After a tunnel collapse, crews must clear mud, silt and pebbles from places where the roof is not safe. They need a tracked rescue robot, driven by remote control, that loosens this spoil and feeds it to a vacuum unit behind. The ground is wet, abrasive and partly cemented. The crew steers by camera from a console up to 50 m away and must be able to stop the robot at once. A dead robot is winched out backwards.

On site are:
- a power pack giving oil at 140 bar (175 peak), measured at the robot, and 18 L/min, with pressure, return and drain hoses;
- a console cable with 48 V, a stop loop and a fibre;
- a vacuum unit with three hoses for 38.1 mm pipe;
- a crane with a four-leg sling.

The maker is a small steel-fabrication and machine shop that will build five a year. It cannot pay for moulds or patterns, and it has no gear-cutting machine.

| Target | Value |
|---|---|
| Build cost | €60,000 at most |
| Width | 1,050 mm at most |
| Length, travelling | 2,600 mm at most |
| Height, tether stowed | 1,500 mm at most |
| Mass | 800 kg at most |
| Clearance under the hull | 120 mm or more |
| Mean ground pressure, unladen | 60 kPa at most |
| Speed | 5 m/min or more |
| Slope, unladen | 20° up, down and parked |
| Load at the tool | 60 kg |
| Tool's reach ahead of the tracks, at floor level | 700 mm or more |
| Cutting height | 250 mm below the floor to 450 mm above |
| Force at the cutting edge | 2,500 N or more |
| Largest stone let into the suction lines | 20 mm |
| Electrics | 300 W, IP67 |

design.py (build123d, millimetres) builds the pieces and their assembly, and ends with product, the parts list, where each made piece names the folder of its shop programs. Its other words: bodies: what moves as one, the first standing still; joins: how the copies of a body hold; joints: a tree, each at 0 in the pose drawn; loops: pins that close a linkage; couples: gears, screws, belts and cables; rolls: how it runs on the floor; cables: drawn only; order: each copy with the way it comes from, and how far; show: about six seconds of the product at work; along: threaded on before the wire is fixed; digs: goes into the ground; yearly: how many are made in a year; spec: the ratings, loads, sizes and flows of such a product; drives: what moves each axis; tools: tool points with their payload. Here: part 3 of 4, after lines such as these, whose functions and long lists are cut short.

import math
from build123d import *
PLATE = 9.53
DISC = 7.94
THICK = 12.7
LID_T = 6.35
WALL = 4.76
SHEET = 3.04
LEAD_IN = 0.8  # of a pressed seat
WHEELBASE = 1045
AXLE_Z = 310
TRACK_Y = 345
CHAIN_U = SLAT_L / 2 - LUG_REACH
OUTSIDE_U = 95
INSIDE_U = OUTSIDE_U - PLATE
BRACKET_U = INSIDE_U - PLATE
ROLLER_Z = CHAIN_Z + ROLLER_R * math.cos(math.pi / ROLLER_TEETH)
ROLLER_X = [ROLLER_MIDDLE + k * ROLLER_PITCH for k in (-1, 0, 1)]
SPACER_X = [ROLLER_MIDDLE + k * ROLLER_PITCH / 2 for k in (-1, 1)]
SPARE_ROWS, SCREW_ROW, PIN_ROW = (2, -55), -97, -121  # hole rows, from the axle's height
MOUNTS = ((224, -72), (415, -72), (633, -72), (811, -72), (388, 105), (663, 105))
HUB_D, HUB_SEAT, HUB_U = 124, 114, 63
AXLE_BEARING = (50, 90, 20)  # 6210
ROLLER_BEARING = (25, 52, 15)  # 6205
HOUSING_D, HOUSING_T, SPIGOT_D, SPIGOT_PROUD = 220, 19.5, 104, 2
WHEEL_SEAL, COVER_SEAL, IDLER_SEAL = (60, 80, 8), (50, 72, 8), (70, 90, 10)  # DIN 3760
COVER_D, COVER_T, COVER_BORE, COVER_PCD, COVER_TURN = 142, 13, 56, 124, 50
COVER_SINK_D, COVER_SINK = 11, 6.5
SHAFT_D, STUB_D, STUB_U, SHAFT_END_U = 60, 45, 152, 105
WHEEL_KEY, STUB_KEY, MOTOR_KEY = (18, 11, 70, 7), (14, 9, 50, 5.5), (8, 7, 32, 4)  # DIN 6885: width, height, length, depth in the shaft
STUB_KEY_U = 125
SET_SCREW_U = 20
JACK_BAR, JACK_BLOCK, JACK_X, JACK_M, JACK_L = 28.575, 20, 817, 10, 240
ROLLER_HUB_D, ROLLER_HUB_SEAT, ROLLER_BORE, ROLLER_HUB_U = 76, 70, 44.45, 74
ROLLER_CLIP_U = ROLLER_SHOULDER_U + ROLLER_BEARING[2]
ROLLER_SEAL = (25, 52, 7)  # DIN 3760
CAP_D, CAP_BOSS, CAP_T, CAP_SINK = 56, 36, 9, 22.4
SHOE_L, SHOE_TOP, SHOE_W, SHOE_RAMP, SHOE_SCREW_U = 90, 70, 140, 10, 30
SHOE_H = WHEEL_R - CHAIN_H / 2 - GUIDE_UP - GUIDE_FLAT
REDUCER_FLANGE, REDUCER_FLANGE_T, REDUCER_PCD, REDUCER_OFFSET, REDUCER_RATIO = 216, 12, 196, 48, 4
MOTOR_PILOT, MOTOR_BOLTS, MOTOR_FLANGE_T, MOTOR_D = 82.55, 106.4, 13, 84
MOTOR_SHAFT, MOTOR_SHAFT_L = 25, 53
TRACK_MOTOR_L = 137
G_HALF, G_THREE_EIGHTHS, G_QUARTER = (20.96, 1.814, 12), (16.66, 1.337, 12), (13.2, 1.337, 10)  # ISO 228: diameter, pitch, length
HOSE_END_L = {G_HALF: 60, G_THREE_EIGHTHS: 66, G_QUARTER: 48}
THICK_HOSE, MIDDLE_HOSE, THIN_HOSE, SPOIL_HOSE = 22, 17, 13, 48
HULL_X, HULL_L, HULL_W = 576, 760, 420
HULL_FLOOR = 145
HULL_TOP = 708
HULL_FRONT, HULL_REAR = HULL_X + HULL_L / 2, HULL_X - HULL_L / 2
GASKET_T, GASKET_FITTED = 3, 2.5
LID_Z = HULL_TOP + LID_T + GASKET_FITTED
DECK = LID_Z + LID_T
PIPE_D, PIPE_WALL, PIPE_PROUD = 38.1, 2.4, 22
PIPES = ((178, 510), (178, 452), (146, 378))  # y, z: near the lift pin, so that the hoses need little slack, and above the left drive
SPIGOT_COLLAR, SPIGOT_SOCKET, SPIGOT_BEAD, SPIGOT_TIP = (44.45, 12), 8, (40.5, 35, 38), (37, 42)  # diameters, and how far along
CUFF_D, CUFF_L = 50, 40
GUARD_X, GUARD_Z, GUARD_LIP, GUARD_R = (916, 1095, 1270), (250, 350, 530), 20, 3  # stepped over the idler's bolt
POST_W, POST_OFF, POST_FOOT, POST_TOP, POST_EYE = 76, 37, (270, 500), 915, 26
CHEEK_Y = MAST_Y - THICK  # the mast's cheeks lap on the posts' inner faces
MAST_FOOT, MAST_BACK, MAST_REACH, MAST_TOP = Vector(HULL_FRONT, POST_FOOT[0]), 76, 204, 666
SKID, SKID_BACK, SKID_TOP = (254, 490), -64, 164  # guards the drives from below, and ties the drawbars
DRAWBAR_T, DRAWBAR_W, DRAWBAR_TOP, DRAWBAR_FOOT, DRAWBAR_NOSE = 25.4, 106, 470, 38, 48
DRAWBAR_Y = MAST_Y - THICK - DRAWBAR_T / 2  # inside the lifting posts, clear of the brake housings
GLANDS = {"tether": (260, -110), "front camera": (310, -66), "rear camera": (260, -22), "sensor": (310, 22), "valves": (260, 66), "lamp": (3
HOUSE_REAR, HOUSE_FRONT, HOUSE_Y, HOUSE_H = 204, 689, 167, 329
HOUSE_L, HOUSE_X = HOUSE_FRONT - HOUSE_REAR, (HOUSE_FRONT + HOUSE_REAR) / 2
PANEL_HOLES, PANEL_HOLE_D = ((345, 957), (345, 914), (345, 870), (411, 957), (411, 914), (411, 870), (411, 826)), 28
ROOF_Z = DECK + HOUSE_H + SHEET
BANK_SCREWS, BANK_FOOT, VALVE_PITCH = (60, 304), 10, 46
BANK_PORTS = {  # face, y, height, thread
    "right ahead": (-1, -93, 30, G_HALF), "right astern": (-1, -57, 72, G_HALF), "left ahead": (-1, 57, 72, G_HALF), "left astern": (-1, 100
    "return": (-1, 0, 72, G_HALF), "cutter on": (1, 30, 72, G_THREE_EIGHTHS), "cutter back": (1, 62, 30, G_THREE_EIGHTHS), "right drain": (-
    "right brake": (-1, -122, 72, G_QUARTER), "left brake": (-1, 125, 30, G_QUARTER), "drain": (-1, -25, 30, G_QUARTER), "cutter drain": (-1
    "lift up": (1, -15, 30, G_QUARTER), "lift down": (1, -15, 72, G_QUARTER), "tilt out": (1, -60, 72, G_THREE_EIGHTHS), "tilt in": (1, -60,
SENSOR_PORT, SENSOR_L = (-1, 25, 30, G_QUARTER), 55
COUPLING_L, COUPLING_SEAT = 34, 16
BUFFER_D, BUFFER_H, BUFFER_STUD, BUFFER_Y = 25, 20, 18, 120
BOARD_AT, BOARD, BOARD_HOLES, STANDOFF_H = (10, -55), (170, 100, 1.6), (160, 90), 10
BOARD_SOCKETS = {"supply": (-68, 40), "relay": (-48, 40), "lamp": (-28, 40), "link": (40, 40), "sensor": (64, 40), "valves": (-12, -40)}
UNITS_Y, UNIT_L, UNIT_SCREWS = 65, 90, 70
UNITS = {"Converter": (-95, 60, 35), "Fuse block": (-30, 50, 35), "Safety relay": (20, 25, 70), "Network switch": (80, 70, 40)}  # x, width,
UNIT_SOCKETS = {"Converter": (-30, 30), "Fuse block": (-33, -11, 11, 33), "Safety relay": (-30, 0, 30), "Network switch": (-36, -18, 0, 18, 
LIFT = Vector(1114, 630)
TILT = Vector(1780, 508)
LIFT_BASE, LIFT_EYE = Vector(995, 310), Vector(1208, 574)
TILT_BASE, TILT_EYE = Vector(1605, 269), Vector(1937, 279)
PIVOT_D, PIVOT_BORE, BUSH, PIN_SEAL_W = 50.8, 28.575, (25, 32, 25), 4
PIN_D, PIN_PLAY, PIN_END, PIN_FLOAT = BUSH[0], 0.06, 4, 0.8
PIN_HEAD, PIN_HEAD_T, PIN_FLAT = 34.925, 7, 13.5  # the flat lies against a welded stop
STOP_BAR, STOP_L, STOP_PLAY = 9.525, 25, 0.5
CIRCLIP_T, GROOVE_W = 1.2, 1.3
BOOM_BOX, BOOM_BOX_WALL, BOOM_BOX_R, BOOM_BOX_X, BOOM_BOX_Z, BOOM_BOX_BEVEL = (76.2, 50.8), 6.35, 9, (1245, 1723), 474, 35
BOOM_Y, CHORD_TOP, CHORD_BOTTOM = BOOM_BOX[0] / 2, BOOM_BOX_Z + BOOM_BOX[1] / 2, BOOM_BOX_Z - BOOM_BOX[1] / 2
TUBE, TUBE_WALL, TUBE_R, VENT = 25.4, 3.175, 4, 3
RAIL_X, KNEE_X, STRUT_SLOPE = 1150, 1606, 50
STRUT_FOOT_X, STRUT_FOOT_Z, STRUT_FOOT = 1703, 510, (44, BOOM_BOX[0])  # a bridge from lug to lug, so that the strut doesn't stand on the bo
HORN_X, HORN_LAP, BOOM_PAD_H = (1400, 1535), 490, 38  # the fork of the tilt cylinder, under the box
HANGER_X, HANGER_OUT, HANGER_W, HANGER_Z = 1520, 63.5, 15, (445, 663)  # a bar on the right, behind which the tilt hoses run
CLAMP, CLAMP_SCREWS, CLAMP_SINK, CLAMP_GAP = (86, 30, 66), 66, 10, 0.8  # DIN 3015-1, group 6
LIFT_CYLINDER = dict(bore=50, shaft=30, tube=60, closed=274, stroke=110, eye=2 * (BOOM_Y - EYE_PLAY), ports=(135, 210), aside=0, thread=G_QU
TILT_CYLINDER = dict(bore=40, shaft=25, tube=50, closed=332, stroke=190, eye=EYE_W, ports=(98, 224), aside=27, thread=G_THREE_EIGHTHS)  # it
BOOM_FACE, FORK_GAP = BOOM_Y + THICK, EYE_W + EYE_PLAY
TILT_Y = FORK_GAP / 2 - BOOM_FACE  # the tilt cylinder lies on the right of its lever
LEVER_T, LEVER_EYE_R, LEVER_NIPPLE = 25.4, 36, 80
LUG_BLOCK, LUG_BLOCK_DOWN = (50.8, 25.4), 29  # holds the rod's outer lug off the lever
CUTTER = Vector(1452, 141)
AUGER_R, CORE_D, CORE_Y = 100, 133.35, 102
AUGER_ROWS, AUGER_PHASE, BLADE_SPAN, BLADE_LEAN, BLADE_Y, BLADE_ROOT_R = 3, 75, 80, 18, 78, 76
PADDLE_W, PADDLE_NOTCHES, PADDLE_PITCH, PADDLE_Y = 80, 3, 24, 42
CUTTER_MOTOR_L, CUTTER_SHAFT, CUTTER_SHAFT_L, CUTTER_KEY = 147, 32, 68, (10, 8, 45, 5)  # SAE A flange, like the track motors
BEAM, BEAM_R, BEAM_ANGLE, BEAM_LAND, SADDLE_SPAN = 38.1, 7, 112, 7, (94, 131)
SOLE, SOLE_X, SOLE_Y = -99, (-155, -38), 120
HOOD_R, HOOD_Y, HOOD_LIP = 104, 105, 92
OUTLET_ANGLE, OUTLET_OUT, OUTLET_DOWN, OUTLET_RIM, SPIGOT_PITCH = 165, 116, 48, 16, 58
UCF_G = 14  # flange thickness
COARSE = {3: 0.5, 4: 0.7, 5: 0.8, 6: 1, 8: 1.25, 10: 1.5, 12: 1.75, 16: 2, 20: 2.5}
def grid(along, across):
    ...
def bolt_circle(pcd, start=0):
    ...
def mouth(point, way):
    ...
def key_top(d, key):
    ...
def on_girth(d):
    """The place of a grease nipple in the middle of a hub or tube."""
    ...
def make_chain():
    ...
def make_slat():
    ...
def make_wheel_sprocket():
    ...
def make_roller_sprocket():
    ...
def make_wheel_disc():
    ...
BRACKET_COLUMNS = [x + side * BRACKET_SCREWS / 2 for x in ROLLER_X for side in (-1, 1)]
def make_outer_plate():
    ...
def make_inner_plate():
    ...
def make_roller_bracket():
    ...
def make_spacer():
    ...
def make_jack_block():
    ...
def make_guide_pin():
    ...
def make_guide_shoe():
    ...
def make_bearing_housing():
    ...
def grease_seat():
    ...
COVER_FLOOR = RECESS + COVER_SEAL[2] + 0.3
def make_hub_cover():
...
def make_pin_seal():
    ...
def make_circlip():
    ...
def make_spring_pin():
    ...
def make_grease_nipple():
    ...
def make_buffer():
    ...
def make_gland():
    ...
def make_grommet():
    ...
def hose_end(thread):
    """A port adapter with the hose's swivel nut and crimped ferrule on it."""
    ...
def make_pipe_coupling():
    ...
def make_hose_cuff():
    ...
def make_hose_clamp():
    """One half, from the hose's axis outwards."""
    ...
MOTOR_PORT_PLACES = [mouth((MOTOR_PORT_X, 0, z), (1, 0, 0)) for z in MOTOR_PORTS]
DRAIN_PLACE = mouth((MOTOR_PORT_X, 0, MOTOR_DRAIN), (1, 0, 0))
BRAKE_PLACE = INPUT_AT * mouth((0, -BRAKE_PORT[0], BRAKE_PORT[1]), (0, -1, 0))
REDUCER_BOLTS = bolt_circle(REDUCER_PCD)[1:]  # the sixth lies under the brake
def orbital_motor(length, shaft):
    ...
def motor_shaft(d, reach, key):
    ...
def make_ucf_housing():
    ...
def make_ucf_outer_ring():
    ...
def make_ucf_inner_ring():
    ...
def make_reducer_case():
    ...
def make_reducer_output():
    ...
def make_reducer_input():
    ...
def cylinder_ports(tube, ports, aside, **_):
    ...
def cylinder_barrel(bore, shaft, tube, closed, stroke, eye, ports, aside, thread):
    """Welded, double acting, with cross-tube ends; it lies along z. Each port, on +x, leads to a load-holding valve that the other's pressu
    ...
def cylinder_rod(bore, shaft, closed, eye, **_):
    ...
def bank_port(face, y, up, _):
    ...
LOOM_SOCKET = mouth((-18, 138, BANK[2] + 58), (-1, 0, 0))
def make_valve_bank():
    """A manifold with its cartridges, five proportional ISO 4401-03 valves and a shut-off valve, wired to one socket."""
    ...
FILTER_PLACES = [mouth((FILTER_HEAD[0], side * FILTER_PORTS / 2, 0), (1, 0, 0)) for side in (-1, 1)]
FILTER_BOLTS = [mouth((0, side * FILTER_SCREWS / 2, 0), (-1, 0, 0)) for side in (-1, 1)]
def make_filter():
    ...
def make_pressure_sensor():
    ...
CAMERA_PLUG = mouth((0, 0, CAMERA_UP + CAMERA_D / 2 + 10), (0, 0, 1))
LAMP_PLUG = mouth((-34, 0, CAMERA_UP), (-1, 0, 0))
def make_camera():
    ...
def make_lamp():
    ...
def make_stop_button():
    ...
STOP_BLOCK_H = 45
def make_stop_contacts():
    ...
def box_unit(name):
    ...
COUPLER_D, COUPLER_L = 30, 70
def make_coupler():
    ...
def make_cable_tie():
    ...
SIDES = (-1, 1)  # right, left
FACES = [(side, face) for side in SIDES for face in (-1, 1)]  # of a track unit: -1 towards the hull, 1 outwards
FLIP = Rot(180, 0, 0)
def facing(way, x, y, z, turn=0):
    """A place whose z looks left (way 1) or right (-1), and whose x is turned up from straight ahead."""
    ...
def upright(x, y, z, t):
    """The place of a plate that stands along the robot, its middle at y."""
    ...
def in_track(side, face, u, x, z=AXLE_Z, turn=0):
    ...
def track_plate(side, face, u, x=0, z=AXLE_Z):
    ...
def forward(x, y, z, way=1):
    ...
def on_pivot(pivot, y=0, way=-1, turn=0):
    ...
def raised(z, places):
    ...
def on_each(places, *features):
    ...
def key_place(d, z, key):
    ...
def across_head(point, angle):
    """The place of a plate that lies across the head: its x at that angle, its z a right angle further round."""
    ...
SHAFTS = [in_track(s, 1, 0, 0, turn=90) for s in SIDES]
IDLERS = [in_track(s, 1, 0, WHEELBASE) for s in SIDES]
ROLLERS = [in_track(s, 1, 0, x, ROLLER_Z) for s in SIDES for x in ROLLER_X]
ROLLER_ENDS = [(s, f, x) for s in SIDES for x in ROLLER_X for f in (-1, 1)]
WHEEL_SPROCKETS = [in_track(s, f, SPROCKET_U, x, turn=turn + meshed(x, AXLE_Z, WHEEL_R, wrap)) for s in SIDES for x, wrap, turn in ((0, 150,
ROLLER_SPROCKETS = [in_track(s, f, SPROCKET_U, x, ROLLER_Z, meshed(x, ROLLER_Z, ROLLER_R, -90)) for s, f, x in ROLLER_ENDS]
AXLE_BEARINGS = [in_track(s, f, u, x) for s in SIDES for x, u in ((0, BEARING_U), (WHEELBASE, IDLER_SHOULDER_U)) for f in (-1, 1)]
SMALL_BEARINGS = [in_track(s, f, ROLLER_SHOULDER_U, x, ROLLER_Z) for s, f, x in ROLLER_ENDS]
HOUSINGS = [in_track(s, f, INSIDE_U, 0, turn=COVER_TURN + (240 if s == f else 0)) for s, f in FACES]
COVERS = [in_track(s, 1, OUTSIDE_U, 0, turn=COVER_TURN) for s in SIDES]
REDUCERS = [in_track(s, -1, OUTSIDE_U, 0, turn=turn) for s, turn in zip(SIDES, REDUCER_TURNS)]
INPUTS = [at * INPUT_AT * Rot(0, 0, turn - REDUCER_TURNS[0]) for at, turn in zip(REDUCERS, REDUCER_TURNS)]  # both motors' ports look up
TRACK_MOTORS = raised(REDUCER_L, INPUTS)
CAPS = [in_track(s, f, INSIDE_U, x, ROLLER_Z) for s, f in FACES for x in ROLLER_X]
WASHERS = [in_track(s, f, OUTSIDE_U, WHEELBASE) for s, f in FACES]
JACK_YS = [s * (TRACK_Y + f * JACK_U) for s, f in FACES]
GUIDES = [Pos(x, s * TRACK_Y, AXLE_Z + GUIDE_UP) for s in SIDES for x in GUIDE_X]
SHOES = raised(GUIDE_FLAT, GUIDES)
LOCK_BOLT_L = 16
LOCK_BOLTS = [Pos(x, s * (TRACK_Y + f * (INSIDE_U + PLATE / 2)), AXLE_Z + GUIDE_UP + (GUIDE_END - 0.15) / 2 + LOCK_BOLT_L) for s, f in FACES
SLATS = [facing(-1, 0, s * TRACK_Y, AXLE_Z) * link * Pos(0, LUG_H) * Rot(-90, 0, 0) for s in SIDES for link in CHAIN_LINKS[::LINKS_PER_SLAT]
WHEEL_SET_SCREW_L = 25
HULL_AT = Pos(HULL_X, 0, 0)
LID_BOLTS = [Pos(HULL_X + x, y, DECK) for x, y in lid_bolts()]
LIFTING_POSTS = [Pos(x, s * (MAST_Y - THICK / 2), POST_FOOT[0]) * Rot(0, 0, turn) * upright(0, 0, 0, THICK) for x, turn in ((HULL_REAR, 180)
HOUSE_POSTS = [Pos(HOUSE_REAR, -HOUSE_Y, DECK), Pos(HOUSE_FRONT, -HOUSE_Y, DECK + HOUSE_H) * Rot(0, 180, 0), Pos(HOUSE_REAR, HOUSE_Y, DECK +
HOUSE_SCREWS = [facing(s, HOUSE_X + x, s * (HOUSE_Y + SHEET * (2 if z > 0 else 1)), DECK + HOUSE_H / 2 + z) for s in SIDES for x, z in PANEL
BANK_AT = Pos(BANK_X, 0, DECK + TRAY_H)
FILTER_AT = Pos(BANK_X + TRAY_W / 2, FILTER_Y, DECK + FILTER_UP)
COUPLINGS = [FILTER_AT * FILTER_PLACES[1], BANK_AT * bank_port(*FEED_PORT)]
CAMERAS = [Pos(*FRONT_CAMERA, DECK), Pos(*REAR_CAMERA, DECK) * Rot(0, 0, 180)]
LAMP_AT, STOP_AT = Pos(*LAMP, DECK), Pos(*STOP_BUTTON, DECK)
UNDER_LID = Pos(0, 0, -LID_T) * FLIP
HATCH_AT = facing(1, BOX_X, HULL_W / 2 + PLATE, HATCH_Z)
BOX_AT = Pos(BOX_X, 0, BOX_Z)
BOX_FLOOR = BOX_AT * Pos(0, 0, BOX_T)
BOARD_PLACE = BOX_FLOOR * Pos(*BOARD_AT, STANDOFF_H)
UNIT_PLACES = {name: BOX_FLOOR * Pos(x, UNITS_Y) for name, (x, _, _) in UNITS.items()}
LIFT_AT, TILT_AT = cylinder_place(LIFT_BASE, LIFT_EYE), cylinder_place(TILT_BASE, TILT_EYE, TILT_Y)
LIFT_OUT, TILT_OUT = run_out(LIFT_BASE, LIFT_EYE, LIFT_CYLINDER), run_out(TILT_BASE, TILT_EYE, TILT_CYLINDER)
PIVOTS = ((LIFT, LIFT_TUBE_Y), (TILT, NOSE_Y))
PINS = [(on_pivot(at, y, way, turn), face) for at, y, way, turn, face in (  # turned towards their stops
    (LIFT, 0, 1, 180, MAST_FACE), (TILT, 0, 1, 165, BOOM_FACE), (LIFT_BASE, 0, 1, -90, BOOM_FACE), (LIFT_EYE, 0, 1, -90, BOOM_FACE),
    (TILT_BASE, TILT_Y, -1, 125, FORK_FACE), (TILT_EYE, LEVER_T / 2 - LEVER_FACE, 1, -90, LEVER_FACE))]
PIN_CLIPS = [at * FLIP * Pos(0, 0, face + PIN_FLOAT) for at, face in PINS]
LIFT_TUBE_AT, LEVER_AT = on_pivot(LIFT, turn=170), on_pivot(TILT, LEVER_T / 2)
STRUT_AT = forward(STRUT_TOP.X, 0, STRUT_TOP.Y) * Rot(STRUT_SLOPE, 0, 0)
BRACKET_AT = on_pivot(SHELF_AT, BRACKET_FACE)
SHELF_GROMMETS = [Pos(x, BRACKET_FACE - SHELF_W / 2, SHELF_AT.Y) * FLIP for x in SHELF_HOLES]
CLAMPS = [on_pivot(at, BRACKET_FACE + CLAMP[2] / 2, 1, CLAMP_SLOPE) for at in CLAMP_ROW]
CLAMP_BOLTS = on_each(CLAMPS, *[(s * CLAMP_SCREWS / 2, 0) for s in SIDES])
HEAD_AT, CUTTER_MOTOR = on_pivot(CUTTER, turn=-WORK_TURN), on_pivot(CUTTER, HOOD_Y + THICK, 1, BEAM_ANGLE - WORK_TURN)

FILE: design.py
CUTTER_BEARING, SOLE_AT = HEAD_AT * Pos(0, 0, HOOD_Y + PLATE), across_head(Vector(0, SOLE), 0)
OUTLET_AT = across_head(on_outlet(OUTLET_FACE, OUTLET_MIDDLE), OUTLET_ANGLE - 90)
HEAD_BEAM_AT = HEAD_AT * Pos(BEAM_AT) * Rot(0, 0, BEAM_ANGLE) * Pos(0, 0, -HOOD_Y)
# The rows of the drum's two halves take turns. The blades push the spoil inwards; each paddle's teeth follow in the gaps of the one before.
ROWS = [(s, k, AUGER_PHASE + 360 * (k + s / 4) / AUGER_ROWS) for s in SIDES for k in range(AUGER_ROWS)]
BLADES = [on_pivot(CUTTER, s * BLADE_Y, turn=row + 180 / AUGER_ROWS) * Rot(-s * BLADE_LEAN, 0, 0) * Pos(0, 0, -LID_T / 2) for s, _, row in ROWS]
PADDLES = [on_pivot(CUTTER, s * (PADDLE_Y + k * PADDLE_PITCH / AUGER_ROWS), turn=row) * Rot(90, 0, 0) * Pos(0, 0, -LID_T / 2) for s, k, row in ROWS]
PIPE_ENDS = [[forward(x + way * (PIPE_PROUD - SPIGOT_SOCKET), y, z, way) for y, z in PIPES] for x, way in ((HULL_FRONT, 1), (HULL_REAR, -1))]
LID_SPIGOTS = on_each(raised(GASKET_FITTED, [OUTLET_AT]), *SPIGOT_PLACES)
CUFFS = raised(SPIGOT_COLLAR[1], PIPE_ENDS[0] + LID_SPIGOTS)
NIPPLES = [*on_each(HOUSINGS, grease_seat()), *on_each(ROLLERS, on_girth(ROLLER_HUB_D)), LIFT_TUBE_AT * on_girth(PIVOT_D), LEVER_AT * LEVER_GREASE]


def bank_ports(thread):
    return {name: BANK_AT * bank_port(*p) for name, p in BANK_PORTS.items() if p[3] == thread}


# Oil ports: name, place
LARGE_PORTS = {**bank_ports(G_HALF), "filter in": FILTER_AT * FILTER_PLACES[0],
               **dict(zip(("right motor a", "right motor b", "left motor a", "left motor b"), on_each(TRACK_MOTORS, *MOTOR_PORT_PLACES)))}
CUTTER_PORTS = dict(zip(("cutter a", "cutter b"), on_each([CUTTER_MOTOR], *MOTOR_PORT_PLACES)))

MIDDLE_PORTS = {**bank_ports(G_THREE_EIGHTHS), **dict(zip(("tilt base", "tilt gland"), on_each([TILT_AT], *cylinder_ports(**TILT_CYLINDER))))}
SMALL_PORTS = {**bank_ports(G_QUARTER), **dict(zip(("right reducer", "left reducer"), on_each(REDUCERS, BRAKE_PLACE))),
               **dict(zip(("right case", "left case", "cutter case"), on_each([*TRACK_MOTORS, CUTTER_MOTOR], DRAIN_PLACE))),
               **dict(zip(("lift base", "lift gland"), on_each([LIFT_AT], *cylinder_ports(**LIFT_CYLINDER))))}
HOSE_ENDS = {"Large hose end": (LARGE_PORTS, G_HALF), "Cutter hose end": (CUTTER_PORTS, G_HALF), "Middle hose end": (MIDDLE_PORTS, G_THREE_EIGHTHS), "Small hose end": (SMALL_PORTS, G_QUARTER)}


def placed(piece, places):
    return [at * piece for at in places]


# ---------------------------------------------------------------- hoses and cables
RUBBER, DUSTY, BLUE, OLIVE, DAUBED = "#4c5362 rubber", "#8d99ae rubber", "#2a78dc plastic", "#77786a rubber", "#d58a64 rubber"
TIPS = {name: at * Pos(0, 0, HOSE_END_L[thread]) for ports, thread in HOSE_ENDS.values() for name, at in ports.items()}
PLUGS = {name: on_each([at], *[(0, y, UNITS[name][2] + 10) for y in UNIT_SOCKETS[name]]) for name, at in UNIT_PLACES.items()}
SOCKETS = {name: BOARD_PLACE * Pos(*at, BOARD[2] + 12) for name, at in BOARD_SOCKETS.items()}
STOP_TERMINALS = on_each([STOP_AT * UNDER_LID], *[(0, s * 12, STOP_BLOCK_H) for s in SIDES])


def heading(points, k):
    """The way that a smooth line through the points takes at one of them."""
    before, after = points[k] - points[max(k - 1, 0)], points[min(k + 1, len(points) - 1)] - points[k]
    return (before * after.length ** 2 + after * before.length ** 2 if before.length and after.length else before + after).normalized()


def line(d, finish, *stations):
    """A hose or cable through points, and through places along their z; a body's name holds for the stations after it."""
    body, held = "chassis", []
    for station in stations:
        if isinstance(station, str):
            body = station
        else:
            held.append((body, station))
    points = [at.position if isinstance(at, Location) else Vector(at) for _, at in held]
    ways = [Plane(at).z_dir if isinstance(at, Location) else heading(points, k) for k, (_, at) in enumerate(held)]
    return {"d": d, "finish": finish, "through": [[body, [round(c, 1) for c in p], [round(c, 3) for c in way]] for (body, _), p, way in zip(held, points, ways)]}


def into(place):
    return place * FLIP


def gland(name):
    """The way up through a gland of the lid."""
    return raised(-15, [Pos(*GLANDS[name], DECK)]) + raised(28, [Pos(*GLANDS[name], DECK)])


def bundle(twist, *points):
    """Places along two thin lines that are tied side by side and wind round each other, by so many degrees a point; x points from one to the other."""
    points, across, places = [Vector(p) for p in points], Vector(0, 0, 1), []
    for k, p in enumerate(points):
        way = heading(points, k)
        across = (across - way * across.dot(way)).normalized()
        places.append(Plane(p, x_dir=across, z_dir=way).location * Rot(0, 0, k * twist))
    return places


def strand(places, side):
    """One of the two lines; it runs straight through each tie, and parts from the other between them."""
    return [at * Pos(side * apart / 2, 0, z) for at in places for apart, z in (((THIN_HOSE, -5), (THIN_HOSE, 5)) if at in TIES else ((THIN_HOSE + GAPE, 0),))]


def jumper(d, finish, a, b):
    top = (a.position + b.position) / 2
    return line(d, finish, a, (top.X, top.Y, max(a.position.Z, b.position.Z) + 7 * d), into(b))


def clamped(k):
    """The way through one of the boom's hose clamps."""
    return on_each([CLAMPS[k]], *[mouth((0, side * CLAMP[1] / 2, 0), (0, 1, 0)) for side in SIDES])


def shelf(k):
    """The way down through one of the hose bracket's grommets."""
    return on_each([SHELF_GROMMETS[k]], (0, 0, -10), (0, 0, 0))


def hose(d, start, *stations, finish=RUBBER):
    return line(d, finish, TIPS[start], *stations[:-1], into(TIPS[stations[-1]]))


# Spare length hangs in loops and lies on the roof; the four lines of the tether end in couplers there.
# At work the coils are let down, and the stocking grips of tether and suction hoses are shackled to the drawbars' eyes.
GAPE = 6
BRAKE_LOOP = bundle(26, (185, -205, 945), (173, -232, 851), (153, -256, 762), (81, -268, 723), (11, -259, 766), (7, -225, 862), (41, -194, 963), (73, -196, 1045), (129, -192, 1105), (207, -174, 1150),
                    (282, -182, 1137), (312, -203, 1082), (275, -224, 1015), (182, -232, 1007), (109, -230, 1041), (86, -212, 1123), (136, -203, 1175), (211, -220, 1161), (236, -251, 1090),
                    (184, -263, 1011), (115, -250, 965), (36, -233, 950), (-27, -197, 966), (-87, -165, 987), (-160, -147, 969), (-235, -140, 912), (-272, -135, 805), (-235, -135, 690))
TETHER_LOOPS = bundle(44, (185, 40, 1092), (173, -86, 1130), (172, -139, 1099), (205, -193, 1035), (272, -203, 991), (357, -212, 965), (459, -222, 964), (587, -225, 988), (728, -195, 1024),
                      (867, -126, 1100), (857, -5, 1130), (758, 120, 1107), (580, 195, 1083), (380, 199, 1084), (220, 125, 1127), (164, 3, 1167), (152, -107, 1152), (188, -204, 1071), (251, -250, 1020),
                      (337, -254, 991), (464, -240, 993), (594, -227, 1019), (707, -199, 1048), (874, -115, 1138), (819, 51, 1164), (690, 150, 1159), (511, 187, 1165), (348, 130, 1216), (299, 10, 1239),
                      (326, -109, 1174), (389, -178, 1101), (473, -211, 1062), (593, -207, 1059), (705, -181, 1109), (797, -156, 1168), (879, -143, 1149), (907, -148, 1066), (806, -214, 984),
                      (708, -242, 1010), (657, -223, 1086), (696, -108, 1184), (749, 27, 1239), (690, 126, 1277), (570, 158, 1288), (438, 132, 1296), (329, 43, 1282), (352, -94, 1184), (428, -180, 1109),
                      (547, -196, 1084), (663, -168, 1110), (760, -122, 1178), (856, -103, 1200), (937, -106, 1136), (915, -132, 1033), (807, -181, 988), (704, -229, 1047), (688, -192, 1144),
                      (731, -69, 1240), (727, 46, 1274), (664, 112, 1292), (554, 130, 1303), (444, 100, 1305), (377, 42, 1283), (390, -83, 1197), (470, -143, 1141), (590, -149, 1120), (705, -59, 1174),
                      (688, 64, 1210), (539, 128, 1199), (373, 93, 1164), (348, -57, 1106), (433, -109, 1110), (555, -113, 1168), (704, -14, 1219), (663, 101, 1241), (516, 124, 1226), (380, 40, 1195))
COUPLERS = [forward(380, y, ROOF_Z + COUPLER_D / 2) for y in (-60, -20, 20, 60)]
TIES = [BRAKE_LOOP[k] for k in (0, 1, 4, 6, 7, 11, 16, 18, 20, 22, 23, 25)] + [TETHER_LOOPS[k] for k in (2, 3, 4, 5, 6, 12, 15, 21, 23, 27, 29, 34, 36, 39, 41, 43, 45, 47, 54, 61, 65, 70)]

# Spiral suction hoses of polyurethane, which bend to 55 mm radius. The clamps on the boom part each into a span for the lift and a span for the tilt, 470 to 785 long.
# The rearmost clamp feeds the farthest spigot, so that with the head folded all slack lies under the boom and inside the guard, clear of the left track
SPOIL_WAYS = [
    (mouth((1125, 184, 453), (0.69, 0, -0.73)), "boom", mouth((1413, 183, 377), (0.96, -0.02, 0.29)), mouth((1567, 180, 500), (0.96, -0.12, 0.27)), *clamped(0),
     mouth((1624, 147, 297), (-0.81, -0.37, -0.45)), "head", mouth((1443, 55, 376), (-0.91, -0.24, 0.33)), mouth((1365, 48, 373), (-0.86, 0.06, -0.5))),
    (mouth((1126, 141, 398), (0.7, -0.23, -0.67)), "boom", mouth((1372, 160, 447), (0.67, 0.51, 0.54)), mouth((1508, 147, 505), (0.79, -0.58, -0.2)), *clamped(1),
     mouth((1598, 74, 310), (-0.46, -0.86, -0.23)), "head", mouth((1440, -3, 369), (-0.95, -0.05, 0.3)), mouth((1365, -1, 370), (-0.88, 0.05, -0.47))),
    (mouth((1109, 126, 343), (0.7, -0.66, -0.27)), "boom", mouth((1336, 77, 466), (0.76, 0.05, 0.65)), mouth((1411, 109, 504), (0.96, 0.28, -0.07)), *clamped(2),
     mouth((1449, 181, 254), (-0.95, -0.02, -0.32)), "head", mouth((1307, 92, 360), (-0.27, -0.84, 0.46)), mouth((1301, -13, 376), (0.25, -0.91, -0.33)))]

HOSES = [
    hose(THICK_HOSE, "left astern", (248, 85, 979), (97, 70, 1038), (-152, 87, 979), (-264, 93, 774), (-160, 97, 584), (-45, 96, 508), "left motor a"),
    hose(THICK_HOSE, "left ahead", (229, 45, 977), (9, 35, 1007), (-192, 45, 919), (-239, 55, 771), (-175, 56, 647), (-8, 51, 503), "left motor b"),
    hose(THICK_HOSE, "right astern", (212, -52, 918), (6, -38, 963), (-212, -32, 881), (-226, -39, 729), (-164, -43, 657), (-30, -51, 592), "right motor b"),
    hose(THICK_HOSE, "right ahead", (193, -68, 894), (-36, -62, 893), (-180, -75, 874), (-251, -90, 764), (-182, -100, 647), (-79, -100, 611), (-14, -96, 573), "right motor a"),
    line(THIN_HOSE, BLUE, TIPS["right brake"], (300, -118, 965), (232, -110, 1002), (183, -146, 1000), *strand(BRAKE_LOOP, 1), (-178, -145, 591), (-154, -162, 517), (-142, -165, 414), into(TIPS["right reducer"])),
    line(THIN_HOSE, DUSTY, TIPS["left brake"], (310, 125, 920), (250, 110, 1005), (228, 10, 1030), (190, -100, 1035), (180, -166, 1012), *strand(BRAKE_LOOP, -1),
         (-162, -124, 590), (-106, -62, 512), (-108, 83, 449), (-171, 94, 387), (-182, 121, 321), into(TIPS["left reducer"])),
    hose(THIN_HOSE, "right drain", (313, -51, 878), (175, -61, 820), (110, -59, 688), (54, -42, 549), "right case"),
    hose(THIN_HOSE, "left drain", (293, 61, 883), (158, 52, 802), (112, 60, 661), (44, 29, 480), "left case"),
    hose(THIN_HOSE, "lift down", (797, -16, 946), (967, -8, 871), (1004, -2, 747), "lift barrel", (1009, 1, 623), "lift gland"),
    hose(THIN_HOSE, "lift up", (804, -15, 897), (985, -16, 809), (1006, -16, 692), "lift barrel", (977, -6, 554), "lift base"),
    hose(MIDDLE_HOSE, "tilt out", (850, -52, 935), (1010, -44, 915), "boom", (1290, -32, 872), (1383, -16, 795), (1366, -10, 705), (1299, -1, 621), (1285, -53, 544), (1294, -71, 443), (1214, -96, 367),
         (1137, -137, 455), (1235, -140, 544), (1393, -111, 536), (1533, -86, 528), "tilt barrel", (1690, -64, 443), "tilt base", finish=DAUBED),
    hose(MIDDLE_HOSE, "tilt in", (851, -58, 892), (1010, -64, 875), "boom", (1300, -48, 820), (1415, -22, 736), (1449, 0, 634), (1392, -45, 533), (1333, -90, 412), (1239, -135, 366), (1179, -170, 441),
         (1249, -168, 530), (1420, -100, 556), "tilt barrel", (1680, -74, 587), mouth((1800, -70, 545), (0.62, 0, -0.78)), "tilt gland", finish=DAUBED),
    hose(MIDDLE_HOSE, "cutter on", (879, 30, 934), (1173, 46, 850), "boom", (1288, 56, 761), (1348, 69, 674), (1426, 84, 596), (1511, 84, 584), (1598, 79, 571),
         *shelf(0), (1669, 72, 423), "head", mouth((1711, 123, 255), (-0.61, 0.45, -0.65)), "cutter a", finish=DUSTY),
    hose(MIDDLE_HOSE, "cutter back", (879, 60, 891), (1161, 62, 859), (1230, 55, 871), "boom", (1354, 60, 784), (1440, 121, 724), (1489, 131, 612), (1568, 103, 583), (1651, 84, 558),
         *shelf(1), (1697, 75, 430), "head", mouth((1668, 204, 262), (-0.82, 0.37, -0.44)), "cutter b", finish=DUSTY),
    hose(THIN_HOSE, "cutter drain", (244, -89, 997), (128, -126, 968), (148, -191, 903), (292, -189, 868), (523, -182, 825), (782, -164, 794), (993, -54, 842), (1158, -6, 887),
         "boom", (1377, 35, 873), (1548, 58, 792), (1690, 73, 660), *shelf(2), (1732, 99, 406), "head", mouth((1652, 227, 259), (-0.89, 0.22, -0.4)), "cutter case"),
    *[line(SPOIL_HOSE, RUBBER, pipe * Pos(0, 0, CUFF_L), *way, into(spigot * Pos(0, 0, CUFF_L))) for way, pipe, spigot in zip(SPOIL_WAYS, CUFFS, reversed(CUFFS))],
    line(THICK_HOSE, RUBBER, TIPS["return"], (260, 5, 925), (158, 12, 994), (156, -12, 1073), (247, -95, 1121), (419, -127, 1075), (599, -110, 1069), (681, 10, 1070), (562, 142, 1070), (361, 142, 1080),
         (244, 32, 1142), (281, -82, 1154), (353, -129, 1118), (479, -140, 1089), (644, -83, 1116), (655, 63, 1125), (510, 147, 1115), (331, 120, 1133), (275, 21, 1103), (309, -41, 1079), COUPLERS[0]),
    line(THICK_HOSE, RUBBER, TIPS["filter in"], (810, 85, 805), (880, 140, 900), (840, 178, 1030), (717, 178, 1106), (522, 173, 1124), (322, 134, 1164), (284, 1, 1178), (356, -74, 1161),
         (491, -90, 1166), (643, -59, 1169), (702, 72, 1187), (572, 163, 1231), (400, 122, 1241), (372, -8, 1214), (436, -70, 1195), (592, -20, 1208), (606, 101, 1179), (464, 191, 1228),
         (247, 154, 1175), (269, 82, 1092), COUPLERS[3]),
    line(THIN_HOSE, DUSTY, TIPS["drain"], (300, -22, 893), (220, 20, 905), (178, 95, 965), (175, 105, 1050), *strand(TETHER_LOOPS, -1), (289, -13, 1198), (280, -24, 1074), (289, -24, 1068), COUPLERS[1]),
]
CABLES = [
    line(THIN_HOSE, BLUE, *gland("tether"), (235, -85, 815), (185, 20, 850), (165, 125, 940), (180, 130, 1050), *strand(TETHER_LOOPS, 1), (301, 25, 1212), (224, 15, 1146), (288, 26, 1069), COUPLERS[2]),
    line(10, BLUE, PLUGS["Network switch"][2], (470, 10, 610), *gland("front camera"), (280, -40, 815), (190, 70, 830), (150, 140, 930), (169, 150, 1070), (193, 20, 1141), (210, -140, 1094),
         (299, -197, 1032), (488, -184, 1038), (679, -189, 1052), (763, -82, 1088), (731, 91, 1130), (561, 197, 1142), (361, 161, 1188), (288, 41, 1222), (292, -116, 1154), (366, -177, 1079),
         (486, -168, 1069), (611, -168, 1083), (732, -59, 1162), (701, 80, 1208), (562, 166, 1251), (406, 148, 1261), (360, -14, 1272), (494, 4, 1265), (650, 57, 1270), (721, -8, 1244),
         (676, -152, 1187), (658, -253, 1071), (717, -257, 1019), (834, -228, 984), (945, -211, 941), (994, -205, 900), into(CAMERAS[0] * CAMERA_PLUG)),
    line(7, RUBBER, PLUGS["Network switch"][3], (440, 35, 625), *gland("rear camera"), (232, -16, 835), (160, -5, 865), into(CAMERAS[1] * CAMERA_PLUG)),
    line(12, OLIVE, SOCKETS["lamp"], (420, 45, 590), *gland("lamp"), (270, 112, 812), (200, 118, 850), (165, 149, 965), (157, 94, 1064), (145, -62, 1084), (192, -174, 1013), (288, -195, 948),
         (400, -188, 930), (518, -189, 968), (672, -192, 997), (741, -112, 1050), (699, 31, 1094), (539, 72, 1127), (432, -21, 1153), (439, -138, 1120), (501, -204, 1021), (538, -202, 932),
         (591, -197, 830), (675, -205, 765), (785, -215, 745), (895, -212, 762),
         (962, -155, 795), (960, -20, 800), (925, 90, 780), (946, 140, 768), into(LAMP_AT * LAMP_PLUG)),
    line(7, RUBBER, SOCKETS["sensor"], (460, 5, 575), *gland("sensor"), (318, 23, 840), into(BANK_AT * bank_port(*SENSOR_PORT) * Pos(0, 0, SENSOR_L))),
    line(12, RUBBER, SOCKETS["valves"], (400, -20, 590), *gland("valves"), (290, 95, 830), (345, 145, 900), (385, 145, 995), into(BANK_AT * LOOM_SOCKET)),
    *[line(d, finish, plug, middle, Pos(*GLANDS["tether"], DECK - 15) * Pos(x, y)) for d, finish, plug, middle, x, y in (
        (7, RUBBER, PLUGS["Converter"][0], (340, -45, 600), 0, -3), (3, "yellow plastic", PLUGS["Network switch"][1], (430, -40, 640), 3, 3), (5, "red plastic", STOP_TERMINALS[1], (530, -110, 610), -3, 3.5))],
    line(5, "red plastic", STOP_TERMINALS[0], (680, 5, 600), into(PLUGS["Safety relay"][2])),
    jumper(7, "red plastic", PLUGS["Converter"][1], PLUGS["Fuse block"][3]),
    jumper(6, "red plastic", PLUGS["Fuse block"][0], SOCKETS["supply"]),
    jumper(4, "red plastic", PLUGS["Fuse block"][2], PLUGS["Safety relay"][1]),
    jumper(4, "red plastic", PLUGS["Fuse block"][1], PLUGS["Network switch"][4]),
    jumper(6, "orange plastic", PLUGS["Safety relay"][0], SOCKETS["relay"]),
    jumper(4, "grey plastic", PLUGS["Network switch"][0], SOCKETS["link"]),
]

if __name__ == "__main__":
    assembly = Compound(children=[
        HULL_AT * Pos(0, 0, HULL_FLOOR) * make_hull_shell(),  # Hull shell-1
        upright(HULL_X, (WALL - HULL_W) / 2, HULL_FLOOR, WALL) * make_hull_side(),  # Hull side-1
        upright(HULL_X, (HULL_W - WALL) / 2, HULL_FLOOR, WALL) * make_hatch_side(),  # Hatch side-1
        HATCH_AT * Pos(0, 0, -PLATE) * make_hatch_frame(),  # Hatch frame-1
        HATCH_AT * Pos(0, 0, (GASKET_FITTED - GASKET_T) / 2) * make_hatch_gasket(),  # Hatch gasket-1
        HATCH_AT * Pos(0, 0, GASKET_FITTED) * make_hatch_cover(),  # Hatch cover-1
        *placed(socket_screw(6, 16, "cap"), on_each(raised(GASKET_FITTED + LID_T, [HATCH_AT]), *hatch_screws())),  # Hatch screw
        *placed(make_lower_member(), [facing(-1, x, 0, AXLE_Z + up) for x, up in MOUNTS[:4]]),  # Lower cross member
        *placed(make_upper_member(), [facing(-1, x, 0, AXLE_Z + up, 90) for x, up in MOUNTS[4:]]),  # Upper cross member
        *placed(make_spoil_pipe(), [forward(HULL_REAR - PIPE_PROUD, y, z) for y, z in PIPES]),  # Spoil pipe
        facing(1, GUARD_X[2], HULL_W / 2, GUARD_Z[2], 180) * make_hose_guard(),  # Hose guard-1
        HULL_AT * Pos(0, 0, HULL_TOP) * make_hull_flange(),  # Hull flange-1
        *placed(make_lifting_post(), LIFTING_POSTS),  # Lifting post
        *placed(make_mast_cheek(), [upright(MAST_FOOT.X, s * (CHEEK_Y - PLATE / 2), MAST_FOOT.Y, PLATE) for s in SIDES]),  # Mast cheek
        *placed(make_pin_boss(), [*[on_pivot(LIFT, s * CHEEK_Y, s) for s in SIDES], on_pivot(TILT_EYE, -LEVER_T / 2)]),  # Pin boss
        *placed(make_pivot_pillar(), [upright(LIFT.X, s * (CHEEK_Y + THICK / 2), LIFT.Y, THICK) for s in SIDES]),  # Pivot pillar
        *placed(make_pivot_cap(), [upright(LIFT.X, s * (CHEEK_Y + THICK / 2), LIFT.Y, THICK) for s in SIDES]),  # Pivot cap
        Pos(HULL_FRONT + POST_OFF + POST_W, 0, MAST_TOP) * make_mast_top(),  # Mast top-1
        *placed(make_drawbar(), [upright(HULL_REAR, s * DRAWBAR_Y, SKID_TOP, DRAWBAR_T) for s in SIDES]),  # Drawbar
        Pos(SKID_BACK + SKID[0] / 2, 0, SKID_TOP - THICK) * make_skid(),  # Skid-1
        forward(HULL_FRONT, 0, LIFT_BASE.Y) * make_lug_pad(),  # Lug pad-1
        *placed(make_cylinder_lug(), [upright(LIFT_BASE.X, s * (BOOM_Y + THICK / 2), LIFT_BASE.Y, THICK) for s in SIDES]),  # Cylinder lug

        *placed(make_inner_plate(), [track_plate(s, -1, INSIDE_U) for s in SIDES]),  # Inner plate
        *placed(make_outer_plate(), [track_plate(s, 1, INSIDE_U) for s in SIDES]),  # Outer plate
        *placed(socket_screw(12, 30, "cap"), [in_track(s, -1, INSIDE_U, x, AXLE_Z + up) * FLIP for s in SIDES for x, up in MOUNTS]),  # Mount screw
        *placed(make_roller_bracket(), [track_plate(s, f, BRACKET_U, x, ROLLER_Z) for s, f in FACES for x in ROLLER_X]),  # Roller bracket
        *placed(socket_screw(8, 20, "cap"), [in_track(s, f, OUTSIDE_U, x, AXLE_Z + SCREW_ROW) for s, f in FACES for x in BRACKET_COLUMNS]),  # Bracket screw
        *placed(make_spring_pin(), [in_track(s, f, OUTSIDE_U, x, AXLE_Z + PIN_ROW) for s, f in FACES for x in BRACKET_COLUMNS]),  # Spring pin
        *placed(make_spacer(), [in_track(s, 1, 0, x, AXLE_Z + SCREW_ROW) for s in SIDES for x in SPACER_X]),  # Spacer
        *placed(socket_screw(8, 20, "cap"), [in_track(s, f, OUTSIDE_U, x, AXLE_Z + SCREW_ROW) for s, f in FACES for x in SPACER_X]),  # Spacer screw
        *placed(make_guide_pin(), on_each(GUIDES, facing(1, 0, 0, 0, 90))),  # Guide pin
        *placed(make_guide_shoe(), SHOES),  # Guide shoe
        *placed(socket_screw(6, 45, "sunk"), on_each(SHOES, *[(0, s * SHOE_SCREW_U, SHOE_H) for s in SIDES])),  # Shoe screw
        *placed(hex_bolt(5, LOCK_BOLT_L), LOCK_BOLTS),  # Lock bolt

        *placed(make_bearing_housing(), HOUSINGS),  # Bearing housing
        *placed(shaft_seal(*WHEEL_SEAL), on_each(raised(WHEEL_SEAL[2] - HOUSING_T, HOUSINGS), FLIP)),  # Wheel seal
        *placed(make_grease_nipple(), NIPPLES),  # Grease nipple
        *placed(bearing_ring(AXLE_BEARING, False), AXLE_BEARINGS),  # Axle bearing inner
        *placed(bearing_ring(AXLE_BEARING, True), AXLE_BEARINGS),  # Axle bearing outer
        *placed(make_drive_shaft(), SHAFTS),  # Drive shaft
        *placed(parallel_key(*WHEEL_KEY), on_each(SHAFTS, key_place(SHAFT_D, 0, WHEEL_KEY))),  # Wheel key
        *placed(parallel_key(*STUB_KEY), on_each(SHAFTS, key_place(STUB_D, -STUB_KEY_U, STUB_KEY))),  # Stub key
        *placed(make_drive_hub(), SHAFTS),  # Drive hub
        *placed(socket_screw(10, WHEEL_SET_SCREW_L, "none"), on_each(SHAFTS, *[mouth((key_top(SHAFT_D, WHEEL_KEY) + WHEEL_SET_SCREW_L, 0, s * SET_SCREW_U), (1, 0, 0)) for s in SIDES])),  # Wheel set screw
        *placed(make_wheel_sprocket(), WHEEL_SPROCKETS),  # Wheel sprocket
        *placed(make_wheel_disc(), raised(DISC, WHEEL_SPROCKETS)),  # Wheel disc
        *placed(make_hub_cover(), COVERS),  # Hub cover
        *placed(shaft_seal(*COVER_SEAL), on_each(raised(COVER_FLOOR, COVERS), FLIP)),  # Cover seal
        *placed(socket_screw(6, 30, "cap"), on_each(raised(COVER_T - COVER_SINK, COVERS), *bolt_circle(COVER_PCD))),  # Cover screw
        *placed(make_reducer_case(), REDUCERS),  # Reducer case
        *placed(make_reducer_output(), [in_track(s, -1, OUTSIDE_U, 0, turn=90) for s in SIDES]),  # Reducer output
        *placed(make_reducer_input(), INPUTS),  # Reducer input
        *placed(socket_screw(10, 35, "cap"), on_each(raised(REDUCER_FLANGE_T, REDUCERS), *REDUCER_BOLTS)),  # Reducer screw
        *placed(orbital_motor(TRACK_MOTOR_L, MOTOR_SHAFT), TRACK_MOTORS),  # Track motor
        *placed(motor_shaft(MOTOR_SHAFT, MOTOR_SHAFT_L, MOTOR_KEY), TRACK_MOTORS),  # Track motor shaft
        *placed(socket_screw(12, 30, "cap"), on_each(raised(MOTOR_FLANGE_T, TRACK_MOTORS), *FLANGE_BOLTS)),  # Track motor screw

        *placed(make_idler_hub(), IDLERS),  # Idler hub
        *placed(make_idler_axle(), IDLERS),  # Idler axle
        *placed(make_axle_collar(), [in_track(s, f, COLLAR_U, WHEELBASE) for s, f in FACES]),  # Axle collar
        *placed(shaft_seal(*IDLER_SEAL), [in_track(s, f, HUB_U, WHEELBASE) * FLIP for s, f in FACES]),  # Idler seal
        *placed(make_axle_washer(), WASHERS),  # Axle washer
        *placed(hex_bolt(16, 40), raised(LID_T, WASHERS)),  # Axle bolt
        *placed(make_jack_block(), [in_track(s, f, INSIDE_U, JACK_X) for s, f in FACES]),  # Jack block
        *placed(hex_bolt(JACK_M, JACK_L), [forward(WHEELBASE - IDLER_SEAL[0] / 2 - JACK_L, y, AXLE_Z, -1) for y in JACK_YS]),  # Jack screw
        *placed(nut(JACK_M, 16, 5), [forward(JACK_X - JACK_BLOCK / 2, y, AXLE_Z, -1) for y in JACK_YS]),  # Jack nut

        *placed(make_roller_hub(), ROLLERS),  # Roller hub
        *placed(make_roller_sprocket(), ROLLER_SPROCKETS),  # Roller sprocket
        *placed(make_roller_pin(), ROLLERS),  # Roller pin
        *placed(bearing_ring(ROLLER_BEARING, False), SMALL_BEARINGS),  # Small bearing inner
        *placed(bearing_ring(ROLLER_BEARING, True), SMALL_BEARINGS),  # Small bearing outer
        *placed(make_circlip(), [in_track(s, f, ROLLER_CLIP_U, x, ROLLER_Z) for s, f, x in ROLLER_ENDS]),  # Roller circlip
        *placed(shaft_seal(*ROLLER_SEAL), [in_track(s, f, ROLLER_HUB_U - LEAD_IN - ROLLER_SEAL[2], x, ROLLER_Z) for s, f, x in ROLLER_ENDS]),  # Roller seal
        *placed(make_roller_cap(), CAPS),  # Roller cap
        *placed(socket_screw(10, 25, "sunk"), raised(CAP_T, CAPS)),  # Cap screw
        *placed(make_chain(), [facing(-1, 0, s * (TRACK_Y + f * CHAIN_U), AXLE_Z) for s, f in FACES]),  # Chain
        *placed(make_slat(), SLATS),  # Slat

        *placed(make_buffer(), on_each(raised(-BUFFER_H, [BOX_AT]), *BUFFERS)),  # Rubber mount
        BOX_AT * make_electronics_box(),  # Electronics box-1
        *placed(lock_nut(6), on_each([BOX_FLOOR], *BUFFERS)),  # Mount nut
        *placed(nut(3, 5.5, STANDOFF_H), on_each([BOX_FLOOR], *STANDOFFS)),  # Standoff
        *placed(socket_screw(3, 6, "cap"), on_each(on_each([BOX_AT], *STANDOFFS), FLIP) + on_each(raised(STANDOFF_H + BOARD[2], [BOX_FLOOR]), *STANDOFFS)),  # Standoff screw
        BOARD_PLACE * make_valve_board(),  # Valve board-1
        UNIT_PLACES["Converter"] * box_unit("Converter"),  # Converter-1
        UNIT_PLACES["Fuse block"] * box_unit("Fuse block"),  # Fuse block-1
        UNIT_PLACES["Safety relay"] * box_unit("Safety relay"),  # Safety relay-1
        UNIT_PLACES["Network switch"] * box_unit("Network switch"),  # Network switch-1
        *placed(socket_screw(4, 10, "cap"), on_each(on_each([BOX_AT], *UNIT_HOLES), FLIP)),  # Unit screw

        HULL_AT * Pos(0, 0, LID_Z - (GASKET_T + GASKET_FITTED) / 2) * make_lid_gasket(),  # Lid gasket-1
        HULL_AT * Pos(0, 0, LID_Z) * make_lid(),  # Lid-1

        *placed(hex_bolt(8, 45), LID_BOLTS),  # Lid bolt
        *placed(lock_nut(8), on_each(raised(HULL_TOP - DECK, LID_BOLTS), FLIP)),  # Lid nut
        *placed(make_gland(), [Pos(*at, DECK) for at in GLANDS.values()]),  # Cable gland
        STOP_AT * make_stop_button(),  # Stop button-1
        STOP_AT * UNDER_LID * make_stop_contacts(),  # Stop contacts-1
        *placed(make_camera(), CAMERAS),  # Camera
        LAMP_AT * make_lamp(),  # Lamp-1
        *placed(lock_nut(8), on_each([*CAMERAS, LAMP_AT], UNDER_LID)),  # Stud nut

        *placed(make_house_post(), HOUSE_POSTS),  # House post
        BANK_AT * FLIP * make_valve_tray(),  # Valve tray-1
        BANK_AT * make_valve_bank(),  # Valve bank-1
        *placed(socket_screw(8, 25, "cap"), on_each(raised(BANK_FOOT, [BANK_AT]), *grid(*BANK_SCREWS))),  # Bank screw
        *placed(lock_nut(8), on_each(raised(WALL, [BANK_AT * FLIP]), *grid(*BANK_SCREWS))),  # Bank nut
        BANK_AT * bank_port(*SENSOR_PORT) * make_pressure_sensor(),  # Pressure sensor-1
        FILTER_AT * make_filter(),  # Oil filter-1
        *placed(socket_screw(8, 16, "cap"), raised(WALL, on_each([FILTER_AT], *FILTER_BOLTS))),  # Filter screw
        *placed(make_pipe_coupling(), COUPLINGS),  # Pipe coupling
        Pos(COUPLINGS[0].position) * Pos(COUPLING_SEAT, 0) * make_pressure_pipe(),  # Pressure pipe-1
        *placed(hose_end(G_HALF), LARGE_PORTS.values()),  # Large hose end
        *placed(hose_end(G_HALF), CUTTER_PORTS.values()),  # Cutter hose end
        *placed(hose_end(G_THREE_EIGHTHS), MIDDLE_PORTS.values()),  # Middle hose end
        *placed(hose_end(G_QUARTER), SMALL_PORTS.values()),  # Small hose end
        *placed(make_house_panel(), [upright(HOUSE_X, s * (HOUSE_Y + SHEET / 2), DECK + HOUSE_H / 2, SHEET) for s in SIDES]),  # House panel
        *placed(make_grommet(), [facing(s, x, s * HOUSE_Y, z) for s in SIDES for x, z in PANEL_HOLES] + SHELF_GROMMETS),  # Grommet
        Pos(HOUSE_X, 0, ROOF_Z) * Rot(0, 0, 90) * FLIP * make_house_roof(),  # House roof-1
        *placed(socket_screw(6, 12, "button"), HOUSE_SCREWS),  # House screw

        forward(BOOM_BOX_X[0], 0, BOOM_BOX_Z) * make_boom_box(),  # Boom box-1
        *placed(make_heel_plate(), [upright(LIFT.X, s * (BOOM_Y + THICK / 2), LIFT.Y, THICK) for s in SIDES]),  # Heel plate
        *placed(make_nose_lug(), [upright(TILT.X, s * (BOOM_Y + THICK / 2), TILT.Y, THICK) for s in SIDES]),  # Nose lug
        *placed(make_boom_pad(), [upright(sum(HORN_X) / 2, s * (BOOM_Y + THICK / 2), BOOM_BOX_Z, THICK) for s in SIDES]),  # Boom pad
        on_pivot(TILT_BASE, TILT_Y + FORK_FACE) * make_inner_horn(),  # Inner horn-1
        on_pivot(TILT_BASE, -BOOM_FACE) * make_outer_horn(),  # Outer horn-1
        LIFT_TUBE_AT * make_lift_tube(),  # Lift tube-1
        on_pivot(TILT, turn=LEVER_NIPPLE) * make_nose_tube(),  # Nose tube-1
        *placed(round_tube(BUSH[1], (BUSH[1] - BUSH[0]) / 2, BUSH[2]), [on_pivot(at, s * (end - BUSH_SEAT), s) for at, end in PIVOTS for s in SIDES]),  # Bush
        *placed(make_pin_seal(), [on_pivot(at, s * (end - PIN_SEAL_W), s) for at, end in PIVOTS for s in SIDES]),  # Pin seal
        *placed(make_boom_rail(), [forward(RAIL_X, s * TUBE, LIFT.Y) for s in SIDES]),  # Boom rail
        STRUT_AT * make_boom_strut(),  # Boom strut-1
        Pos(STRUT_FOOT_X, 0, STRUT_FOOT_Z) * make_strut_foot(),  # Strut foot-1
        facing(-1, HANGER_X, -BOOM_Y, LIFT.Y) * make_cross_tube(),  # Cross tube-1
        facing(-1, HANGER_X, -BOOM_Y - HANGER_OUT, HANGER_Z[0]) * make_hose_hanger(),  # Hose hanger-1
        BRACKET_AT * make_hose_bracket(),  # Hose bracket-1
        *placed(make_hose_clamp(), on_each(CLAMPS, FLIP) + CLAMPS),  # Hose clamp
        *placed(socket_screw(6, 70, "cap"), raised(CLAMP[2] / 2 - CLAMP_SINK, CLAMP_BOLTS)),  # Clamp screw
        *placed(lock_nut(6), on_each(raised(-CLAMP[2] / 2 - SHEET, CLAMP_BOLTS), FLIP)),  # Clamp nut
        PINS[0][0] * make_lift_pin(),  # Lift pin-1
        PINS[1][0] * make_nose_pin(),  # Nose pin-1
        *placed(make_nose_pin(), [at for at, _ in PINS[2:4]]),  # Cylinder pin
        PINS[4][0] * make_fork_pin(),  # Fork pin-1
        PINS[5][0] * make_lever_pin(),  # Lever pin-1
        *placed(make_pin_stop(), [at * Pos(PIN_FLAT + STOP_PLAY + STOP_BAR / 2, 0, face + STOP_BAR / 2) for at, face in PINS]),  # Pin stop
        *placed(make_circlip(), PIN_CLIPS[:2]),  # Pivot circlip
        *placed(make_circlip(), PIN_CLIPS[2:]),  # Eye circlip
        LIFT_AT * cylinder_barrel(**LIFT_CYLINDER),  # Lift barrel-1
        LIFT_AT * Pos(0, 0, LIFT_OUT) * cylinder_rod(**LIFT_CYLINDER),  # Lift rod-1
        TILT_AT * cylinder_barrel(**TILT_CYLINDER),  # Tilt barrel-1
        TILT_AT * Pos(0, 0, TILT_OUT) * cylinder_rod(**TILT_CYLINDER),  # Tilt rod-1

        LEVER_AT * make_tilt_lever(),  # Tilt lever-1
        on_pivot(TILT_EYE - Vector(0, LUG_BLOCK_DOWN + LUG_BLOCK[1] / 2), -(BOOM_FACE + LEVER_T / 2) / 2) * make_lug_block(),  # Lug block-1
        on_pivot(TILT_EYE, -BOOM_FACE) * make_rod_lug(),  # Rod lug-1
        HEAD_BEAM_AT * make_head_beam(),  # Head beam-1
        HEAD_AT * make_hood(),  # Hood-1
        SOLE_AT * make_hood_shoe(),  # Hood shoe-1
        HEAD_AT * Pos(0, 0, HOOD_Y) * make_bearing_cheek(),  # Bearing cheek-1
        HEAD_AT * Pos(0, 0, -HOOD_Y - THICK) * make_motor_cheek(),  # Motor cheek-1
        across_head(on_outlet(ROOF_FOOT, OUTLET_DOWN), OUTLET_ANGLE) * make_suction_roof(),  # Suction roof-1
        OUTLET_AT * Pos(0, 0, -PLATE) * make_suction_frame(),  # Suction frame-1
        OUTLET_AT * Pos(0, 0, (GASKET_FITTED - GASKET_T) / 2) * make_suction_gasket(),  # Suction gasket-1
        OUTLET_AT * Pos(0, 0, GASKET_FITTED) * make_suction_lid(),  # Suction lid-1
        *placed(socket_screw(6, 16, "cap"), on_each(raised(GASKET_FITTED + LID_T, [OUTLET_AT]), *OUTLET_SCREWS)),  # Suction screw
        *placed(make_spoil_spigot(), PIPE_ENDS[0] + LID_SPIGOTS + PIPE_ENDS[1]),  # Spoil spigot
        *placed(make_hose_cuff(), CUFFS),  # Hose cuff
        CUTTER_MOTOR * orbital_motor(CUTTER_MOTOR_L, CUTTER_SHAFT),  # Cutter motor-1
        CUTTER_MOTOR * motor_shaft(CUTTER_SHAFT, CUTTER_SHAFT_L, CUTTER_KEY),  # Cutter motor shaft-1
        *placed(socket_screw(12, 25, "cap"), on_each(raised(MOTOR_FLANGE_T, [CUTTER_MOTOR]), *FLANGE_BOLTS)),  # Cutter motor screw
        CUTTER_BEARING * make_ucf_housing(),  # Flange bearing housing-1
        CUTTER_BEARING * make_ucf_outer_ring(),  # Flange bearing outer-1
        CUTTER_BEARING * make_ucf_inner_ring(),  # Flange bearing inner-1
        *placed(socket_screw(10, 25, "cap"), on_each(raised(UCF_G, [CUTTER_BEARING]), *UCF_HOLES)),  # Flange bearing screw
        on_pivot(CUTTER, CORE_Y) * make_auger_tube(),  # Auger tube-1
        CUTTER_MOTOR * Pos(0, 0, CORE_Y - HOOD_Y - THICK) * make_auger_hub(),  # Auger hub-1
        on_pivot(CUTTER, PLATE - CORE_Y) * make_auger_disc(),  # Auger disc-1
        on_pivot(CUTTER, -CORE_Y) * make_auger_stub(),  # Auger stub-1
        on_pivot(CUTTER, -CORE_Y - STUB_CLIP) * make_circlip(),  # Stub circlip-1
        *placed(make_auger_blade(), BLADES),  # Auger blade
        *placed(make_auger_paddle(), PADDLES),  # Auger paddle

        *placed(make_coupler(), COUPLERS),  # Coupler
        *placed(make_cable_tie(), TIES),  # Cable tie
    ])


# ---------------------------------------------------------------- product
ORANGE, GREY, DARK, ZINC, BRIGHT, BLACK = "#e8501a paint", "#8d8a94 paint", "#2a2836 paint", "zinc steel", "steel", "blackened steel"
MILD, S355, WEAR, C45, ALLOY = "mild steel S235", "structural steel S355", "wear steel 450 HB", "steel C45", "alloy steel 42CrMo4"
UP, DOWN, AHEAD, ASTERN, RIGHT, LEFT = [0, 0, 1], [0, 0, -1], [1, 0, 0], [-1, 0, 0], [0, -1, 0], [0, 1, 0]
SIDE_NAMES = ("right", "left")


def copies(name, *numbers):
    return [f"{name}-{n}" for n in numbers]


def share(name, k, each=1):
    """The copies that belong to the k-th of several like groups."""
    return copies(name, *range(k * each + 1, (k + 1) * each + 1))


def one(name, k):
    return f"{name}-{k + 1}"


def every(name, count):
    return share(name, 0, count)


def xyz(v):
    return [round(c, 4) for c in v]


def out_of(at):
    return xyz(Plane(at).z_dir)


def tap(m, at, depth, pitch=None, male=False):
    """A thread that runs down from a place."""
    return {"male": male, "d": m, "pitch": pitch or COARSE[m], "from": xyz(at.position), "to": xyz((at * Pos(0, 0, -depth)).position)}


def pipe_tap(at, thread, male=False):
    return tap(thread[0], at, thread[2] + (0 if male else 2), thread[1], male)


def made(material, finish, *names):
    return {name: {"folder": name.lower().replace(" ", "_"), "material": material, "finish": finish} for name in names}


def unit(name, finish, grams, threads=(), material="steel"):
    return {"bought": name, "finish": finish, "material": material, "grams": grams, **({"threads": list(threads)} if threads else {})}


def seal(size, grams):
    return unit("shaft seal DIN 3760 AS {} x {} x {}".format(*size), "black rubber", grams, material="rubber NBR")


ORIGIN = Location()
CIRCLIP = {**unit(f"shaft circlip DIN 471 {PIN_D} x {CIRCLIP_T}", BLACK, 1.8, material="spring steel"), "flexible": True}
REDUCER = f"offset gearbox {REDUCER_RATIO}:1, pinion in ring gear, with spring-applied brake, 1000 N m, SAE A input"
TRACK_MOTOR = "orbital hydraulic motor 80 cm3, 175 bar, SAE A, with case drain, dust seal and high-pressure shaft seal"
AUGER_MOTOR = "orbital hydraulic motor 160 cm3 (OMP 160 type), 175 bar, SAE A, 32 mm keyed shaft, with case drain, dust seal and high-pressure shaft seal"
FLANGE_BEARING = "flanged bearing unit UCF205, shaft 25, bolts 70 apart"
LIFT_RAM, TILT_RAM = ("hydraulic cylinder {bore}/{shaft} x {stroke} with load-holding valves on both ports and bushed, greased cross-tube ends, ordered {closed} closed, 210 bar".format(**c) for c in (LIFT_CYLINDER, TILT_CYLINDER))
STOP = "emergency stop button 22 mm, two break contacts, 24 V 3 A, IP67"
UNIT_TAPS = [tap(4, Pos(0, side * UNIT_SCREWS / 2) * FLIP, 10) for side in SIDES]
MOTOR_TAPS = [*[pipe_tap(at, G_HALF) for at in MOTOR_PORT_PLACES], pipe_tap(DRAIN_PLACE, G_QUARTER)]
STUD = [tap(8, ORIGIN, 26, male=True)]
STAINLESS = ("Mount nut", "Standoff screw", "Unit screw", "Stud nut")  # A2, where they meet aluminium

# Screws in tapped holes go in with medium threadlocker; housings, hub covers and reducers sit on flange sealant.
PIECES = {
    **made(MILD, ORANGE, "Hull shell", "Hull side", "Hatch side", "Hatch cover", "Hull flange", "Lower cross member", "Upper cross member", "Spoil pipe", "House roof", "Cross tube", "Spoil spigot",
           "Skid", "Pin stop", "Hose guard", "Hose bracket"),
    **made(S355, ORANGE, "Hatch frame", "Mast cheek", "Mast top", "Pin boss", "Pivot pillar", "Pivot cap", "Lug pad", "Cylinder lug", "Drive hub", "Idler hub", "Wheel disc", "Drawbar",
           "Boom box", "Boom rail", "Boom strut", "Strut foot", "Boom pad", "Heel plate", "Nose lug", "Inner horn", "Outer horn", "Lift tube", "Hose hanger", "Nose tube", "Tilt lever", "Lug block", "Rod lug",
           "Head beam", "Hood", "Motor cheek", "Bearing cheek", "Suction roof", "Suction frame", "Suction lid", "Auger tube", "Auger disc", "Auger stub"),
    **made(ALLOY, ORANGE, "Auger hub"),
    **made(WEAR, ORANGE, "Auger blade", "Auger paddle", "Hood shoe"),
